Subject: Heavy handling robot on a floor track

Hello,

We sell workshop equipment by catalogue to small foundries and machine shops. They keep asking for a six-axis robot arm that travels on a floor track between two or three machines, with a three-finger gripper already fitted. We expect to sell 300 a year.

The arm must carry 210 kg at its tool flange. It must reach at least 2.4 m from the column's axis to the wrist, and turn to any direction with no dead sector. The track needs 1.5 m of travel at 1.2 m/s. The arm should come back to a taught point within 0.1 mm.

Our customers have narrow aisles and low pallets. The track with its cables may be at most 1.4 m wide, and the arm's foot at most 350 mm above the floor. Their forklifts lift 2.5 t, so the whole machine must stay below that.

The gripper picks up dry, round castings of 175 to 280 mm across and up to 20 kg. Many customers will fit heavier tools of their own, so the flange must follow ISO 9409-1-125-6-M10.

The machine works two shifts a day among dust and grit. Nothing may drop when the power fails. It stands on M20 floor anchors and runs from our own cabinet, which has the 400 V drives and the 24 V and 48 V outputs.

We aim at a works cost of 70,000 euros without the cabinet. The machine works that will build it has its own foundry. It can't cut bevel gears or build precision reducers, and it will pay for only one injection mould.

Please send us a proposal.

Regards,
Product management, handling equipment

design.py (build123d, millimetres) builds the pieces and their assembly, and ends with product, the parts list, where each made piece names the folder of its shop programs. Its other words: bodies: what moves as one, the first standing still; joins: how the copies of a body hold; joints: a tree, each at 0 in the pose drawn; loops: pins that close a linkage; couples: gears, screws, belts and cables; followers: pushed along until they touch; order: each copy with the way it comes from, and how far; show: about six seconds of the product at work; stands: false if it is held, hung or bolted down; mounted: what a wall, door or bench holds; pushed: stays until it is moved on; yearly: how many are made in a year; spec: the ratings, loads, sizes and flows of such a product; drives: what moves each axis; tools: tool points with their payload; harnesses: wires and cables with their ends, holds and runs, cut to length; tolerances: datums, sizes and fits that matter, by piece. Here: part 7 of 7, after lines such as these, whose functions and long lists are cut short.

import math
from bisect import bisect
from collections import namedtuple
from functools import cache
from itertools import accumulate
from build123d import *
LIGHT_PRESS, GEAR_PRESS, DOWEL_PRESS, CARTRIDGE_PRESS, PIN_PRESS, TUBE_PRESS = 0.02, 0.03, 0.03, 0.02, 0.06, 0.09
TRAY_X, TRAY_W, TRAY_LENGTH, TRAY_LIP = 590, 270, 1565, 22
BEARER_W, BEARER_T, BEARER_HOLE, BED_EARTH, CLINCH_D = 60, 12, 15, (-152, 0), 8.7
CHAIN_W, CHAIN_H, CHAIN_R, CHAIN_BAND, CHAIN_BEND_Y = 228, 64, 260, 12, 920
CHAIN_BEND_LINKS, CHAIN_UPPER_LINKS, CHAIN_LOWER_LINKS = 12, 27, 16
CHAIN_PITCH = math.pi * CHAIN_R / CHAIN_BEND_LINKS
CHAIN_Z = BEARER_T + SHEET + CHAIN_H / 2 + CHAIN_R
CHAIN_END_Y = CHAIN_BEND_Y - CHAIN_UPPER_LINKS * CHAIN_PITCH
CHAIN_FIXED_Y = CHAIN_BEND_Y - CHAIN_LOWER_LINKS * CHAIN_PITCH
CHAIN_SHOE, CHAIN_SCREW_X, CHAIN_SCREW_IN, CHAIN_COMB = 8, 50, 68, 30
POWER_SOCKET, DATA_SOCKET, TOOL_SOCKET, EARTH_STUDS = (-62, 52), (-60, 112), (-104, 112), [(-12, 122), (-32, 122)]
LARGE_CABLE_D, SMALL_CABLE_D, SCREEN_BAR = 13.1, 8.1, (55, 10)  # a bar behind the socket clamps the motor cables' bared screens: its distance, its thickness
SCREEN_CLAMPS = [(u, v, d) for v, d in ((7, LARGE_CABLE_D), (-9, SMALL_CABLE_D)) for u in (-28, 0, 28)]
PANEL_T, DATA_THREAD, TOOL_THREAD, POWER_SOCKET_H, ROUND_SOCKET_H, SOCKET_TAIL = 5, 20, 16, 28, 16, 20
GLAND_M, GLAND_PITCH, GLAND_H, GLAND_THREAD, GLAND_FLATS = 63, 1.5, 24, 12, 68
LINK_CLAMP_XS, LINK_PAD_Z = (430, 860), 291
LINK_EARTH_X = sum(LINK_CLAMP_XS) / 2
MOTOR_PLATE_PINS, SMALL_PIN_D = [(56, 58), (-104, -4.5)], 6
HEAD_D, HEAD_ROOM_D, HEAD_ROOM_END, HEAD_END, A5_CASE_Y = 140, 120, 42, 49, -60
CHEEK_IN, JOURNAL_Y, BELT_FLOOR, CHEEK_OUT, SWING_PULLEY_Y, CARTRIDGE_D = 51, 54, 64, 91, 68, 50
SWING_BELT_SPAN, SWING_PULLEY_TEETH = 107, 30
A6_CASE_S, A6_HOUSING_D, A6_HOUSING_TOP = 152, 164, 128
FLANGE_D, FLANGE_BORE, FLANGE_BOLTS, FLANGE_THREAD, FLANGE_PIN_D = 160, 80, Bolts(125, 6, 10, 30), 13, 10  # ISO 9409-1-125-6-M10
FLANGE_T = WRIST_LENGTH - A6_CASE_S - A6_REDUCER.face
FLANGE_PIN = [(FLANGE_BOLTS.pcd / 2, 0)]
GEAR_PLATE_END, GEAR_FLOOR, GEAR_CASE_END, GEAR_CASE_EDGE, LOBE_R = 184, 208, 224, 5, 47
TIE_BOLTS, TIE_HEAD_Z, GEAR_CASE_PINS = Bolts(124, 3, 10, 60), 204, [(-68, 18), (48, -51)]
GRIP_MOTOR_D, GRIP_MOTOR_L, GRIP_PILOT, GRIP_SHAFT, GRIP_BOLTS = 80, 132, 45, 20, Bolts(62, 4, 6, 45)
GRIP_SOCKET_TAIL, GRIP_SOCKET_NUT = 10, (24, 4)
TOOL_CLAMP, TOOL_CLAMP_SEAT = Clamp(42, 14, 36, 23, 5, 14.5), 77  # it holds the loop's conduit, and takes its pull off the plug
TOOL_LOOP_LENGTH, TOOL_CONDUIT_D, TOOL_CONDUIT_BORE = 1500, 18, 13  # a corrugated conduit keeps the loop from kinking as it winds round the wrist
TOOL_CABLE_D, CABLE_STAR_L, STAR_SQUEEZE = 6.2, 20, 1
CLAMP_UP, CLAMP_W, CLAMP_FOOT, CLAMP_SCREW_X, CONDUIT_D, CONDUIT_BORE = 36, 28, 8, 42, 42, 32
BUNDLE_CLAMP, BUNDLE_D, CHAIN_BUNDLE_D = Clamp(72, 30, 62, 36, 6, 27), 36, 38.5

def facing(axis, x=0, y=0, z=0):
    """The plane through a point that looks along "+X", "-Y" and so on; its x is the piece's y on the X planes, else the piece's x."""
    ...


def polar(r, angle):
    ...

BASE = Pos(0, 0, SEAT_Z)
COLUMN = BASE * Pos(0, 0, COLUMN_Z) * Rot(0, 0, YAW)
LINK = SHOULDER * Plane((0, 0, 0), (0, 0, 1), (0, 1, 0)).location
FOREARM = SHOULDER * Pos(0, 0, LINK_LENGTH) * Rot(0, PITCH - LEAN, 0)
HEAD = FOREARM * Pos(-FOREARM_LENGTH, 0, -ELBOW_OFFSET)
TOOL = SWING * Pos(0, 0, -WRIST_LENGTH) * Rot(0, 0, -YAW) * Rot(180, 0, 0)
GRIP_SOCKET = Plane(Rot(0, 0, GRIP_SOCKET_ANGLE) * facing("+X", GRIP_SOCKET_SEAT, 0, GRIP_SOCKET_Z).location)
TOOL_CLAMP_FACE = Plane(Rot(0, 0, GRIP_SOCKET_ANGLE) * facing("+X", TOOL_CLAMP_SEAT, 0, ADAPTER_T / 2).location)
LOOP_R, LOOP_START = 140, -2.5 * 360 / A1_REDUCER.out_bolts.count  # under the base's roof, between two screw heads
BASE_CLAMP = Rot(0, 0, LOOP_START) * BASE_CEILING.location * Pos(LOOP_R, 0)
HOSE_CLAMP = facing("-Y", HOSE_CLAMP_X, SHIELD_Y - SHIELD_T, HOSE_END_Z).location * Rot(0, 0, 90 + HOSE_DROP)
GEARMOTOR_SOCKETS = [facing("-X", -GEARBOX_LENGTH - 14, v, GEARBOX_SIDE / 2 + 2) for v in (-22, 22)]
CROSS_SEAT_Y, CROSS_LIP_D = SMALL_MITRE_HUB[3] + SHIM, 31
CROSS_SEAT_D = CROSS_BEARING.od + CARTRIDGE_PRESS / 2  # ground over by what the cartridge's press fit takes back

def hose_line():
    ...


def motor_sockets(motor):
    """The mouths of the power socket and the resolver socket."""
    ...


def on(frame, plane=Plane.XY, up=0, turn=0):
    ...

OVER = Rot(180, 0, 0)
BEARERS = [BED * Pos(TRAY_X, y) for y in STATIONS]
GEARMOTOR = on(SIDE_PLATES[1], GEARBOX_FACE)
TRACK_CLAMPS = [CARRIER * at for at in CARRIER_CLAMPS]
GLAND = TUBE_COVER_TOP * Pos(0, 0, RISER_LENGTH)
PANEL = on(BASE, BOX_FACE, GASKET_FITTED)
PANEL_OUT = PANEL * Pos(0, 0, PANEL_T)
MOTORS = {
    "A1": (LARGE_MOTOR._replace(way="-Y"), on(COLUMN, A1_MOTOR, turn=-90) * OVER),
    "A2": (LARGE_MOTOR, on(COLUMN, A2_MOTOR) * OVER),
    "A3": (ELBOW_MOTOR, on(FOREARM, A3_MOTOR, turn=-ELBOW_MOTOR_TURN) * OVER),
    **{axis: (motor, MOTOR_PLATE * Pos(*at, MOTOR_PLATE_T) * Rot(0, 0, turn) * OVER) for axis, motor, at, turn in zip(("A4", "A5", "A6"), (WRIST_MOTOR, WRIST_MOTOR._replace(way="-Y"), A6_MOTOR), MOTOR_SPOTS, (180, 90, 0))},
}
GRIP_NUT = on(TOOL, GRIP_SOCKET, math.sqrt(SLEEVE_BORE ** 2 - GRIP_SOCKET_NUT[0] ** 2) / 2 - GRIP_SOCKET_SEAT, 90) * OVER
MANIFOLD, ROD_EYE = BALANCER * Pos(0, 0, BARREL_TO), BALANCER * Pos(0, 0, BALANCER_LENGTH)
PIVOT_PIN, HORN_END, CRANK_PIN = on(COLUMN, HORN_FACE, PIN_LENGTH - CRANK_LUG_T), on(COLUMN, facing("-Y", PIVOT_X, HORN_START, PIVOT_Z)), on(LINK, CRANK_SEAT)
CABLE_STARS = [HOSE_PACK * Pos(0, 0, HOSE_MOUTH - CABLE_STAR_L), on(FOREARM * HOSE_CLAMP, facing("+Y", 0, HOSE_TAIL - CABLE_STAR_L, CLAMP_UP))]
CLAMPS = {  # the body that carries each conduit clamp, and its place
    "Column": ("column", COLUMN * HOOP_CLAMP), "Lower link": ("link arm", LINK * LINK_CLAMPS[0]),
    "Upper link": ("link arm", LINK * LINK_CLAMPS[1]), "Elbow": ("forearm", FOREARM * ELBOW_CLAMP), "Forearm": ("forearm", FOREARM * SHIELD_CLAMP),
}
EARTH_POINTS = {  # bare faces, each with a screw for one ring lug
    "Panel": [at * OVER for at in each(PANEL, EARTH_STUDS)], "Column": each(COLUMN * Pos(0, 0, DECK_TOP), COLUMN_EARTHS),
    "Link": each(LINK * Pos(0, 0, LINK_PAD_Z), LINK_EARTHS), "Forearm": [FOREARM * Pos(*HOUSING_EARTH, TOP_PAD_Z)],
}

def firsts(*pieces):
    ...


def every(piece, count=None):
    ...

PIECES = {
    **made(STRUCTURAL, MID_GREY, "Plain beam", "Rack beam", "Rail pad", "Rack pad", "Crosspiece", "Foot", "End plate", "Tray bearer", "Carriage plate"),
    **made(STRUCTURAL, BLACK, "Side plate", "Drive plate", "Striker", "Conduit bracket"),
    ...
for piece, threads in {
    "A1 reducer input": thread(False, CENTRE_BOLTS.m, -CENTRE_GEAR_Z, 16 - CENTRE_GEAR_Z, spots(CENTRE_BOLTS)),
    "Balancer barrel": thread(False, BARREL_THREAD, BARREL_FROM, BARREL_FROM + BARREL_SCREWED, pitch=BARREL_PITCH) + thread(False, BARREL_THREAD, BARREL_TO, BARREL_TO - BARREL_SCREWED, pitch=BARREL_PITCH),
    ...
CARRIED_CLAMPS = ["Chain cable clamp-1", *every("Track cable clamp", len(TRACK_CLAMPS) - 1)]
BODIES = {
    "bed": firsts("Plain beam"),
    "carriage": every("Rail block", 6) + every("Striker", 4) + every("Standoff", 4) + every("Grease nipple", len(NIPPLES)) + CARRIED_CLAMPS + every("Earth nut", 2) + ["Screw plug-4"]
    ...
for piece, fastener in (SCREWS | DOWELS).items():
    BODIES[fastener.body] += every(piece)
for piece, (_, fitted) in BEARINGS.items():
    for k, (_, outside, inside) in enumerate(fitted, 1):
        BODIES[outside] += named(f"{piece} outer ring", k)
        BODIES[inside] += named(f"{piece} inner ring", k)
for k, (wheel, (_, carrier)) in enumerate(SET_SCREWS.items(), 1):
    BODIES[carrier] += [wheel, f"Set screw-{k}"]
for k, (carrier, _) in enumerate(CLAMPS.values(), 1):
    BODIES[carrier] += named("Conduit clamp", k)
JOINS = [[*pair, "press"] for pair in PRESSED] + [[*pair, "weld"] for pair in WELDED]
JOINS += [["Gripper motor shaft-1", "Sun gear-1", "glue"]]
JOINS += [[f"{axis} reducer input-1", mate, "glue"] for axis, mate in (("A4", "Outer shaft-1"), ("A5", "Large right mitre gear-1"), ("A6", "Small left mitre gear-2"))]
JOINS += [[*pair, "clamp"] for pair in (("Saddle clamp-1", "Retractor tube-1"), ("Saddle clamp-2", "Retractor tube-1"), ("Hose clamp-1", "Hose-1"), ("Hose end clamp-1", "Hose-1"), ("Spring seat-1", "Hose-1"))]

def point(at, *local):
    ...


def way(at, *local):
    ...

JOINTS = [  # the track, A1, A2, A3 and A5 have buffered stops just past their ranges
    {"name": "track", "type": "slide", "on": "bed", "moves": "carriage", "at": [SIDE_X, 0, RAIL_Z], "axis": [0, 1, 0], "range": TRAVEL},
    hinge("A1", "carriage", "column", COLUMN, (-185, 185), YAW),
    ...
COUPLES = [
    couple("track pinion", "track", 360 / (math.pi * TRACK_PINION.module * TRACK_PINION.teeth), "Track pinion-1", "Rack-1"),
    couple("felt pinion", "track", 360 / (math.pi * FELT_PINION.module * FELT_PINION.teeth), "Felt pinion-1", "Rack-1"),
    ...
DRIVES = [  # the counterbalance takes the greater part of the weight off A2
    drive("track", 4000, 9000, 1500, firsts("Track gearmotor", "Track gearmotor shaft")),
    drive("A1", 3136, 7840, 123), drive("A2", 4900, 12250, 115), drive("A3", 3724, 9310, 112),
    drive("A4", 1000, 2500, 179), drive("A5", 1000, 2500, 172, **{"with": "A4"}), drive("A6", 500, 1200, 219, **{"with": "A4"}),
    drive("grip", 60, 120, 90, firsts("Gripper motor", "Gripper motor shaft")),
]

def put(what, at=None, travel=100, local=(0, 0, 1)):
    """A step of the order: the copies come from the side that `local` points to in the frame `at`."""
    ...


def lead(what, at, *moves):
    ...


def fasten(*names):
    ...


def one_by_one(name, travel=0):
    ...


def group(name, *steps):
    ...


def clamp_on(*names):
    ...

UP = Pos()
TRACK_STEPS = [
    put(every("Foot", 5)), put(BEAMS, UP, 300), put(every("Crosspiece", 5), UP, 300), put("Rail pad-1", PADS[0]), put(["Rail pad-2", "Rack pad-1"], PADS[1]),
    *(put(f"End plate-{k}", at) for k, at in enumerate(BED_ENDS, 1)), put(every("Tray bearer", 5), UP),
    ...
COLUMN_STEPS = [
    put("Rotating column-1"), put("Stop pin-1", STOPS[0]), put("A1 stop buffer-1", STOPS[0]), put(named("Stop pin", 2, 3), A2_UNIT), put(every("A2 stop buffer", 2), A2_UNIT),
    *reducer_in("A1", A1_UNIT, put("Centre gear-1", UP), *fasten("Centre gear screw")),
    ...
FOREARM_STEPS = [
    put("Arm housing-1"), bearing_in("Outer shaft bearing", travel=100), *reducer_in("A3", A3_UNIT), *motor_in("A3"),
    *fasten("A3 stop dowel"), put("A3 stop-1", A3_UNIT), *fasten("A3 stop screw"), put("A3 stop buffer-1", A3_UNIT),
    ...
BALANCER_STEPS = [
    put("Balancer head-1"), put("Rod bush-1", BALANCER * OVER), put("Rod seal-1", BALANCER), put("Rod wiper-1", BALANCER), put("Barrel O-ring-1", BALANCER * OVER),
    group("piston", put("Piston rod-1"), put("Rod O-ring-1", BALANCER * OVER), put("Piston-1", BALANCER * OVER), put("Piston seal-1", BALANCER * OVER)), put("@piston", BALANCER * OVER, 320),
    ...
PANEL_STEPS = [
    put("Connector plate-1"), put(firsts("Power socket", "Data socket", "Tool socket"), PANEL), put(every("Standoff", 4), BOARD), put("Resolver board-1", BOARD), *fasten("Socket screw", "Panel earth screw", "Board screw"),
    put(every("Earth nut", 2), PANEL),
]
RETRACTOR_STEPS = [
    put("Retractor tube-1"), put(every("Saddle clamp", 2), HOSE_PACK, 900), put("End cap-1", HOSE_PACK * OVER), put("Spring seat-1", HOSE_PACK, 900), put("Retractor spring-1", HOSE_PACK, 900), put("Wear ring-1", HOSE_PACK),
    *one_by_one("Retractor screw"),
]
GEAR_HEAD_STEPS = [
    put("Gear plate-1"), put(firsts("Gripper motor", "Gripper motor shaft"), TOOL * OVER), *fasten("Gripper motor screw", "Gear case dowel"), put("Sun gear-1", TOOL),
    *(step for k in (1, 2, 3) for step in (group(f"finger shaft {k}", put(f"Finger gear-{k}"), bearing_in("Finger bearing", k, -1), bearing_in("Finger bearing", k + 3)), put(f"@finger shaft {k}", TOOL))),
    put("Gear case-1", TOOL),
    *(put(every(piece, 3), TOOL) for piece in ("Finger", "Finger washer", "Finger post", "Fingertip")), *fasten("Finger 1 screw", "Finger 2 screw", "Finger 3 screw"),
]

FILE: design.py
ARM_STEPS = [  # the arm is built and wired on a stand that leaves the base open from below, and goes onto the carriage as a unit
    *COLUMN_STEPS,
    put("Link arm-1", LINK, 200), *fasten("A2 output screw"),
    group("forearm", *FOREARM_STEPS), put("@forearm", LINK * OVER, 200), *fasten("A3 output screw"),
    group("balancer", *BALANCER_STEPS), lead("@balancer", COLUMN, (0, 0, 82), (30, 0, 0), (0, 0, 400)),  # it is charged once both pins are in
    put(firsts("Pivot pin", "Crank pin"), LINK, 120), put("Pivot washer-1", HORN_END), *fasten("Pivot screw"), put("Crank nut-1", CRANK_PIN * OVER, 15),
    put("Hose bracket-1", FOREARM, 300), *fasten("Hose bracket screw", "Column earth screw", "Link earth screw", "Forearm earth screw"),
    *clamp_on("Column", "Lower link", "Upper link", "Elbow", "Forearm"), put("Hose clamp-1", FOREARM * HOSE_CLAMP), *fasten("Hose clamp screw"),
    put(every("Saddle spacer", 2), FOREARM), group("retractor", *RETRACTOR_STEPS), put("@retractor", FOREARM), *fasten("Rear saddle screw", "Front saddle screw"), put("Hose-1") | {"in_place": "threaded"},
    *(put(star, at, 30) for star, at in zip(firsts("Conduit star", "Cable star"), CABLE_STARS)), put("Hose end clamp-1", CABLE_STARS[0], 30),
    put("Gripper adapter-1", TOOL), *fasten("Adapter screw"), put("Tool cable clamp-1", on(TOOL, TOOL_CLAMP_FACE)), *fasten("Tool clamp screw"),
    group("gripper body", put("Gripper body-1"), put("Gripper socket-1", on(TOOL, GRIP_SOCKET)), put("Gripper socket nut-1", GRIP_NUT, 30)), put("@gripper body", TOOL),
    group("gear head", *GEAR_HEAD_STEPS), put("@gear head", TOOL, 200), *fasten("Tie screw"),
    put("Panel gasket-1", PANEL), group("connector plate", *PANEL_STEPS), put("@connector plate", PANEL), *fasten("Panel screw"),
    group("loop pan", put("Loop pan-1"), put("Loop liner-1", UP)), put("@loop pan", OVER), *fasten("Pan screw"),
]
ORDER = [
    *TRACK_STEPS, group("arm", *ARM_STEPS), put("@arm", UP, 200), *one_by_one("Base bolt"),
    put("Tow arm-1", UP), *fasten("Tow arm screw"), put("Energy chain upper run-1", UP), *fasten("Chain shoe screw"),
]


# Wiring. The controller stands in a cabinet of its own, with the stop button, the contactors and these supplies:
#   400 V inverters, which give 2.5 times these currents for 2 s: track 10 A, A1 and A3 13 A, A2 16.5 A, A4 to A6 6 A (A1 to A3 give 1.46 N m an ampere, A4 to A6 1.08),
#     each through cores U, V, W and PE of its motor's cable;
#   24 V brake outputs: 1 A each, through two more cores of the same cable; a stop drops the contactors and the brakes;
#   24 V 0.3 A for the resolver board, with its RS-485 line; the board reads resolvers A1 to A6, the cabinet that of the track;
#     the cabinet's battery keeps this supply up until the brakes have closed, and the counted turns are then stored;
#   48 V 2.5 A for the gripper's motor, whose driver is built in, with its CAN line.
# A bonding lead crosses each of A1, A2 and A3, from the connector plate to column, link arm and forearm; the carriage is earthed by its motor's PE core, the bed by its own lead.
# Each screen ends on the shell of its metal plug. At the base, those of the motor cables are clamped in the power socket's frame,
# and those of the resolver cables go by pin 4 and the board's standoffs to the connector plate.

MOTOR_AMPS = {"track": 10, "A1": 13, "A2": 16.5, "A3": 13, "A4": 6, "A5": 6, "A6": 6}
MAIN_AXES = ("A1", "A2", "A3")
TOOL_CORES = [("+48V", "brown", 2.5), ("0V", "blue", 2.5), ("CAN_H", "white", 0.05), ("CAN_L", "black", 0.05)]
DATA_CORES = [("+24V", "red", 0.3), ("GND", "black", 0.3), ("RS485_A", "white", 0.05), ("RS485_B", "green", 0.05)]


def motor_cores(axis):
    phases = [(f"{axis}_{phase}", colour, MOTOR_AMPS[axis]) for phase, colour in zip("UVW", ("brown", "black", "grey"))]
    return phases + [("PE", "green-yellow", 0), (f"{axis}_BRAKE", "red 0.5 mm2", 1), (f"{axis}_BRAKE_RETURN", "white 0.5 mm2", 1)]


def resolver_cores(k):
    """Three twisted pairs, and the screen's drain wire."""
    nets = (f"EXC{k}", f"SIN{k}_P", f"COS{k}_P", "SHIELD", "GND", f"SIN{k}_N", f"COS{k}_N")
    return [(net, colour, 0.05) for net, colour in zip(nets, ("red", "yellow", "grey", "white", "black", "green", "pink"))]


def cable(kind, d, start, finish, cores):
    return {"kind": kind, "d": d, "from": start, "to": finish, "cores": [[net, str(k), str(k), colour, amps] for k, (net, colour, amps) in enumerate(cores, 1)]}


def motor_cable(axis):
    kind, d = ("4x4+2x0.5", LARGE_CABLE_D) if axis in MAIN_AXES else ("4x1+2x0.5", SMALL_CABLE_D)
    return cable(f"{kind} screened robot cable", d, f"{axis} inlet", f"{axis} power", motor_cores(axis))


def wires(size, start, finish, cores):
    return [[net, f"{start}.{k}", f"{finish}.{k}", f"{size} {colour}", amps] for k, (net, colour, amps) in enumerate(cores, 1)]


def plug(copy, by, at, **more):
    return {"on": copy, "by": by, "at": point(at), "out": way(at), "row": way(at, 1, 0, 0), **more}


def breakout(frame, at, along):
    return {"at": point(frame, *at), "along": way(frame, *along)}


def through(frame, *places):
    return [point(frame, *place) for place in places]


def motor_plugs(axis):
    motor, at = MOTORS[axis]
    kinds = {"power": "M23 6" if axis in MAIN_AXES else "M17 6", "resolver": "M12 8"}
    return {f"{axis} {use}": plug(f"{axis} motor case-1", by, on(at, socket), keyed="by lead length") for (use, by), socket in zip(kinds.items(), motor_sockets(motor))}


def earth_lug(name, k, *out):
    at = EARTH_POINTS[name][k - 1]
    return {"on": f"{name} earth screw-{k}", "by": "ring M6", "at": point(at), "out": way(at, *out), "row": way(at)}


def held(clamp, at, up):
    return {"by": clamp, "at": point(at, 0, 0, up), "along": way(at, 0, 1, 0)}


def conduit(*via):
    return {"via": list(via), "cover": f"conduit {CONDUIT_BORE}"}


POWER_TAIL = PANEL_OUT * Pos(*POWER_SOCKET, -SOCKET_TAIL) * OVER
HOSE_WAY = [tuple(hose_line() @ (k / 20)) for k in range(19, 0, -1)]
SCREENS = {axis: PANEL_OUT * Pos(POWER_SOCKET[0] + u, POWER_SOCKET[1] + v, -SOCKET_TAIL) * OVER for axis, (u, v, _) in zip(MOTORS, SCREEN_CLAMPS)}
# From its clamp the bundle winds 1.3 turns down into the pan, and rises 255 on the axis to the gland, which is closed with A1 at 0 and the turns drawn in to 140.
# The turns slide in the pan, with room to open and close by 130 degrees; the cables lie loose in their braid, and share the twist at 110 to 145 degrees a metre.
A1_TURNS = [(LOOP_R, 52 * k, max(96 - 12 * k, 26)) for k in range(1, 10)] + [(112, 518, 34), (63, 563, 62), (21, 593, 120), (0, 0, 220)]  # radius, angle, height
A1_LOOP_LENGTH, A1_LOOP = 1645, [(*polar(r, LOOP_START - angle), z) for r, angle, z in A1_TURNS]
TOOL_LOOP = [(60, -170, 280), (-110, -240, 250), (-260, -300, 130), (-330, -260, -20), (-270, -160, -90), (-160, -80, -70), (-90, -50, -130)]
ARM_HARNESS = {
    "name": "Arm", "after": "Tie screw-1",
    "ends": {
        **{f"{axis} inlet": plug("Power socket-1", "ferrule", at, pins={str(k + 1): point(at, 7 * (k % 3 - 1), 7 * (k // 3 - 0.5), 0) for k in range(6)}) for axis, at in SCREENS.items()},
        "panel earth": earth_lug("Panel", 2, 0, 1, 0), "forearm earth": earth_lug("Forearm", 1, -1, 0, 0),
        **{f"{name.lower()} earth {k}": earth_lug(name, k, 1, 0, 0) for name in ("Column", "Link") for k in (1, 2)},
        "tool inlet": plug("Tool socket-1", "solder", PANEL * Pos(*TOOL_SOCKET) * OVER, pitch=3),
        "tool": plug("Gripper socket-1", "M17 4", on(TOOL, GRIP_SOCKET, ROUND_SOCKET_H), exit=way(TOOL * OVER)),  # angled
        **{f"J{k}": {"board": "Resolver board-1", "ref": f"J{k}", "keyed": "by lead length and label"} for k in range(1, 7)},
        **{name: end for axis in MOTORS for name, end in motor_plugs(axis).items()},
    },
    "holds": {
        **{name: held(f"Conduit clamp-{k}", at, CLAMP_UP) for k, (name, (_, at)) in enumerate(CLAMPS.items(), 1)},
        "Base": held("Base cable clamp-1", BASE * BASE_CLAMP, BUNDLE_CLAMP.up), "Tool": held("Tool cable clamp-1", on(TOOL, TOOL_CLAMP_FACE), TOOL_CLAMP.up),
        **{f"{axis} screen": {"by": "Power socket-1", "at": point(at, 0, 0, SCREEN_BAR[0] + SCREEN_BAR[1] / 2), "along": way(at), "after": "@connector plate"} for axis, at in SCREENS.items()},
        "box fork": breakout(BASE, (160, -65, 92), (1, 0.5, 0)),
        "link fork": breakout(LINK, (LINK_EARTH_X + 130, 0, LINK_PAD_Z + CLAMP_UP), (1, 0, 0)),
        "elbow fork": breakout(FOREARM, (-150, -108, 117), (1, -1.2, 0)),
        "board fork": breakout(BASE, (270, 45, 62), (1, 0.4, 0)),
        "gland": {"by": "Cable gland-1", "at": point(GLAND, 0, 0, GLAND_H / 2), "along": [0, 0, 1]},
        "column fork": breakout(GLAND, (0, 0, 222), (0, 0, 1)),
        **{f"{name} star": {"by": star, "at": point(at, 0, 0, CABLE_STAR_L / 2), "along": way(at)} for name, star, at in zip(("front", "rear"), firsts("Conduit star", "Cable star"), CABLE_STARS)},
        "forearm fork": breakout(FOREARM, (60, -175, 120), (1, 0, 0)),
    },
    "runs": [
        *([f"{axis} inlet", SCREEN_BAR[0], f"{axis} screen", 176 if axis in MAIN_AXES else 184, "box fork"] for axis in MOTORS), ["tool inlet", 270, "box fork"], ["panel earth", 290, "box fork"],
        *([f"J{k}", length, "board fork"] for k, length in enumerate((125, 115, 110, 105, 105, 110), 1)), ["board fork", 165, "box fork"], {"via": ["box fork", 98, "Base"], "cover": "ties"},
        {"via": ["Base", A1_LOOP_LENGTH, *through(BASE, *A1_LOOP), "gland"], "cover": "braid"}, {"via": ["gland", 210, "column fork"], "cover": "braid"},
        *(["column fork", 470, *through(COLUMN, (50, -20, 390), (110, -40, 300), (135, -30, 130)), f"column earth {k}"] for k in (1, 2)),
        ["column fork", 480, *through(COLUMN, (50, -25, 410), (115, -65, 360), (60, -92, 280)), "A1 power"],
        ["column fork", 300, *through(COLUMN, (25, -25, 385), (50, -70, 350), (0, -92, 310)), "A1 resolver"],
        *(["column fork", length, *through(COLUMN, (-10, -70, 415), (-50, -145, 350), (-120, -135, 230), (-190, -100, 195), (-270, -50, 204), (-400, -45, 260)), f"A2 {use}"]
          for use, length in (("power", 905), ("resolver", 870))),
        conduit("column fork", 595, *through(COLUMN, (0, 55, 450), (-15, 190, 475), (-90, 310, 415)), "Column"),
        conduit("Column", 900, *through(COLUMN, (-395, 360, 335), (-540, 380, 390), (-585, 340, 590)), "Lower link"),
        conduit("Lower link", 346, "link fork", 86, "Upper link"), *(["link fork", 140, f"link earth {k}"] for k in (1, 2)),
        conduit("Upper link", 830, *through(FOREARM, (10, 310, -100), (-100, 300, 85), (-235, 200, 120)), "Elbow"),
        conduit("Elbow", 170, "elbow fork", 161, "Forearm"), ["elbow fork", 175, "forearm earth"],
        ["Forearm", 70, "forearm fork"],
        ["forearm fork", 208, *through(FOREARM, (157, -183, 52)), "A3 power"], ["forearm fork", 255, *through(FOREARM, (165, -210, 65)), "A3 resolver"],
        ["forearm fork", 240, *through(FOREARM, (215, -168, 145)), "A4 power"], ["forearm fork", 285, *through(FOREARM, (255, -185, 140)), "A4 resolver"],
        ["forearm fork", 265, "A5 power"], ["forearm fork", 290, "A5 resolver"],
        ["forearm fork", 440, *through(FOREARM, (185, -100, 130), (205, 10, 138), (255, 68, 95)), "A6 power"], ["forearm fork", 475, *through(FOREARM, (200, -100, 130), (225, 10, 138), (290, 68, 95)), "A6 resolver"],
        ["forearm fork", 910, *through(FOREARM, (110, -240, 70), (70, -262, -60), (20, -245, -115), (-70, -235, -172), (-150, -235, -168), (-235, -215, -55), (-335, -220, -35), (-360, -270, -32)), "rear star"],
        ["rear star", round(hose_line().length) - CABLE_STAR_L, *through(FOREARM, *HOSE_WAY), "front star"],
        {"via": ["front star", TOOL_LOOP_LENGTH, *through(HEAD, *TOOL_LOOP), "Tool"], "cover": f"grey conduit {TOOL_CONDUIT_BORE}"}, ["Tool", 115, "tool"],
    ],
    "cables": [
        *(motor_cable(axis) for axis in MOTORS),
        *(cable("6x0.14 screened robot cable", 5, f"J{k}", f"{axis} resolver", resolver_cores(k)) for k, axis in enumerate(MOTORS, 1)),
        cable("4x0.5 screened robot cable with aramid strain core", TOOL_CABLE_D, "tool inlet", "tool", TOOL_CORES),
    ],
    "wires": [["PE", f"{start}.1", f"{finish}.1", "4 mm2 green-yellow flex"] for start, finish in (("panel earth", "column earth 1"), ("column earth 2", "link earth 1"), ("link earth 2", "forearm earth"))],
}
DATA_LEAD = {
    "name": "Data lead", "after": "Board screw-1",
    "ends": {"J7": {"board": "Resolver board-1", "ref": "J7"}, "socket": plug("Data socket-1", "solder", PANEL * Pos(*DATA_SOCKET) * OVER, pitch=3)},
    "runs": [{"via": ["J7", 115, "socket"], "cover": "twisted"}],
    "wires": wires("AWG24", "J7", "socket", DATA_CORES),
}
EARTH_LEAD = {
    "name": "Earth lead", "after": "Board screw-1",
    "ends": {"socket": plug("Power socket-1", "ferrule", POWER_TAIL * Pos(45, -12)), "stud": earth_lug("Panel", 1, 0, 1, 0)},
    "runs": [["socket", 80, "stud"]],
    "wires": [["PE", "socket.1", "stud.1", "4 mm2 green-yellow flex"]],
}
BED_STUD = BEARERS[-1] * Pos(*BED_EARTH, BEARER_T)
BED_EARTH_LEAD = {
    "name": "Bed earth lead", "after": "Bed earth screw-1",
    "ends": {"cabinet": {"by": "open", "at": point(BED_STUD, 0, 290, -4), "out": [0, -1, 0]}, "stud": {"on": "Bed earth screw-1", "by": "ring M6", "at": point(BED_STUD), "out": [0, 1, 0], "row": [0, 0, 1]}},
    "runs": [["cabinet", 280, "stud"]],
    "wires": [["PE", "cabinet.1", "stud.1", "6 mm2 green-yellow flex"]],
}
GRIPPER_LEAD = {
    "name": "Gripper lead", "after": "Gripper motor screw-1",
    "ends": {"socket": plug("Gripper socket-1", "lead", on(TOOL, GRIP_SOCKET, -GRIP_SOCKET_TAIL) * OVER, pitch=3), "motor": plug("Gripper motor-1", "Micro-Fit 2x2", on(TOOL, facing("+X", GRIP_MOTOR_D / 2 - 5, 0, 90)))},
    "runs": [{"via": ["socket", 220, "motor"], "cover": "twisted"}],
    "wires": wires("AWG22", "socket", "motor", TOOL_CORES),
}
CHAIN_TIES = [Pos(TRAY_X, y + CHAIN_COMB / 2, CHAIN_Z + side * CHAIN_R - 6) for y, side in ((CHAIN_FIXED_Y, -1), (CHAIN_END_Y, 1))]
TRACK_HARNESS = {
    "name": "Track",
    "ends": {
        "cabinet": {"by": "open", "at": point(CHAIN_TIES[0], 0, -120, 0), "out": [0, 1, 0]},
        "power": plug("Power socket-1", "heavy-duty", PANEL_OUT * Pos(*POWER_SOCKET, POWER_SOCKET_H), amps=40),
        "data": plug("Data socket-1", "M17 4", PANEL_OUT * Pos(*DATA_SOCKET, ROUND_SOCKET_H)),
        "tool": plug("Tool socket-1", "M12 4", PANEL_OUT * Pos(*TOOL_SOCKET, ROUND_SOCKET_H)),
        **{use: plug("Track gearmotor-1", by, on(GEARMOTOR, socket)) for use, by, socket in zip(("motor", "resolver"), ("M23 6", "M12 8"), GEARMOTOR_SOCKETS)},
    },
    "holds": {
        **{name: {"tie": f"Energy chain {run} run-1", "at": point(at), "along": [0, 1, 0]} for name, run, at in zip(("fixed end", "moving end"), ("lower", "upper"), CHAIN_TIES)},
        **{f"carrier {k}": held(clamp, at, BUNDLE_CLAMP.up) for k, (clamp, at) in enumerate(zip(CARRIED_CLAMPS, TRACK_CLAMPS), 1)},
        "motor fork": breakout(TRACK_CLAMPS[0], (0, 30, BUNDLE_CLAMP.up), (0, 1, 0)), "base fork": breakout(TRACK_CLAMPS[-1], (0, 50, BUNDLE_CLAMP.up), (0, 1, 0)),
    },
    "runs": [
        ["cabinet", 120, "fixed end"], {"via": ["fixed end", round((CHAIN_UPPER_LINKS + CHAIN_BEND_LINKS + CHAIN_LOWER_LINKS) * CHAIN_PITCH) - CHAIN_COMB, "moving end"], "chain": True},
        {"via": ["moving end", 540, "carrier 1", 30, "motor fork"], "cover": "ties"}, ["motor fork", 385, [520, -770, 240], "motor"], ["motor fork", 375, [520, -760, 255], "resolver"],
        {"via": ["motor fork", 211, "carrier 2", 241, "carrier 3", 50, "base fork"], "cover": "ties"}, ["base fork", 372, "power"], ["base fork", 390, "data"], ["base fork", 360, "tool"],
    ],
    "cables": [{"kind": f"ready-made screened {kind} cable for chains", "d": d, "from": "cabinet", "to": to, "amps": amps}
               for kind, d, to, amps in (("10x4 + 21x1 motor", 29, "power", MOTOR_AMPS["A2"]), ("RS-485", 7, "data", 0.3), ("tool", 6.2, "tool", 2.5), ("servo", 10, "motor", MOTOR_AMPS["track"]), ("resolver", 5, "resolver", 0.05))],
}

product = {
    "name": "Six-axis industrial robot arm, 210 kg, on a floor track, with three-finger gripper",
    "yearly": 300,
    "pieces": PIECES,
    "bodies": BODIES,
    "joins": JOINS,
    "joints": JOINTS,
    "loops": [{"between": ["balancer rod", "link arm"], "at": point(ROD_EYE), "axis": way(LINK)}],
    "couples": COUPLES,
    "followers": [{"joint": "stop dog", "between": ["Stop dog-1", "A1 stop buffer-1"], "pushed": True}],
    "drives": DRIVES,
    "tools": [{"on": "Tool flange-1", "at": point(TOOL), "payload_kg": 210}],  # the arm's rating at its flange; this gripper takes parts 155 to 315 across, of about 25 kg
    "order": ORDER,
    "tolerances": {
        "together": [["Arm housing", "Motor plate"], ["Swing frame", "Side cheek"], ["Swing frame", "Belt cover"]],  # the programs ream these pin holes singly, and the reamer is run through each pair again at assembly
        **{piece: {"general": "ISO 2768-mK", "datums": [[-70, -20, GEAR_PLATE_END]],
                   "features": [{"at": [u, v, GEAR_PLATE_END + into], "d": SMALL_PIN_D, "size": size, "position": 0.02} for u, v in GEAR_CASE_PINS]}
           for piece, into, size in (("Gear plate", -5, "H7"), ("Gear case", 5, "H8"))},
        "Bearing cartridge": {"general": "ISO 2768-mK", "datums": [[CARTRIDGE_D / 2 + 1, 0, BELT_FLOOR]],
                              "features": [{"at": [0, 0, CROSS_SEAT_Y + 8], "d": CROSS_SEAT_D, "size": "H6"},
                                           {"at": [0, 0, CROSS_SEAT_Y + 8], "d": CARTRIDGE_D + CARTRIDGE_PRESS, "size": [0, 0.008]}]},
        **{piece: {"general": "ISO 2768-mK", "datums": [datum], "features": [{"at": [0, JOURNAL_Y, z], "d": CARTRIDGE_D, "size": "H6"}]}
           for piece, z, datum in (("Wrist head", 0, [0, A5_CASE_Y, -90]), ("Swing frame", -SWING_BELT_SPAN, [0, -75, -A6_CASE_S]))},
        "Tool flange": {"general": "ISO 2768-mK", "datums": [[50, 0, FLANGE_T], [FLANGE_BORE / 2, 0, FLANGE_T - 3]],
                        "features": [{"at": [*FLANGE_PIN[0], FLANGE_T - 5], "d": FLANGE_PIN_D, "size": "H7", "position": 0.03}]},
    },
    "harnesses": [ARM_HARNESS, DATA_LEAD, EARTH_LEAD, BED_EARTH_LEAD, GRIPPER_LEAD, TRACK_HARNESS],
    "show": [
        {"move": {"A2": 35, "A3": 0, "A5": -35}, "seconds": 1.2},
        {"move": {"grip": 100}, "seconds": 1.1},
        {"move": {"track": -400, "A1": 60, "A2": 5, "A3": -20, "A5": 15, "A6": 90}, "seconds": 1.4},
        {"move": {"A2": 25, "A3": -10, "A4": 90, "A5": -30}, "seconds": 1.1},
        {"move": {"grip": 0}, "seconds": 1.1},
        {"move": {"track": 0, "A1": 0, "A2": 0, "A3": 0, "A4": 0, "A5": 0, "A6": 0}, "seconds": 1.5},
    ],
    "stands": False,
    "mounted": every("Foot", 5),  # on the floor's M20 anchors
    "spec": {"grams": 2180000, "volts": 400},
}
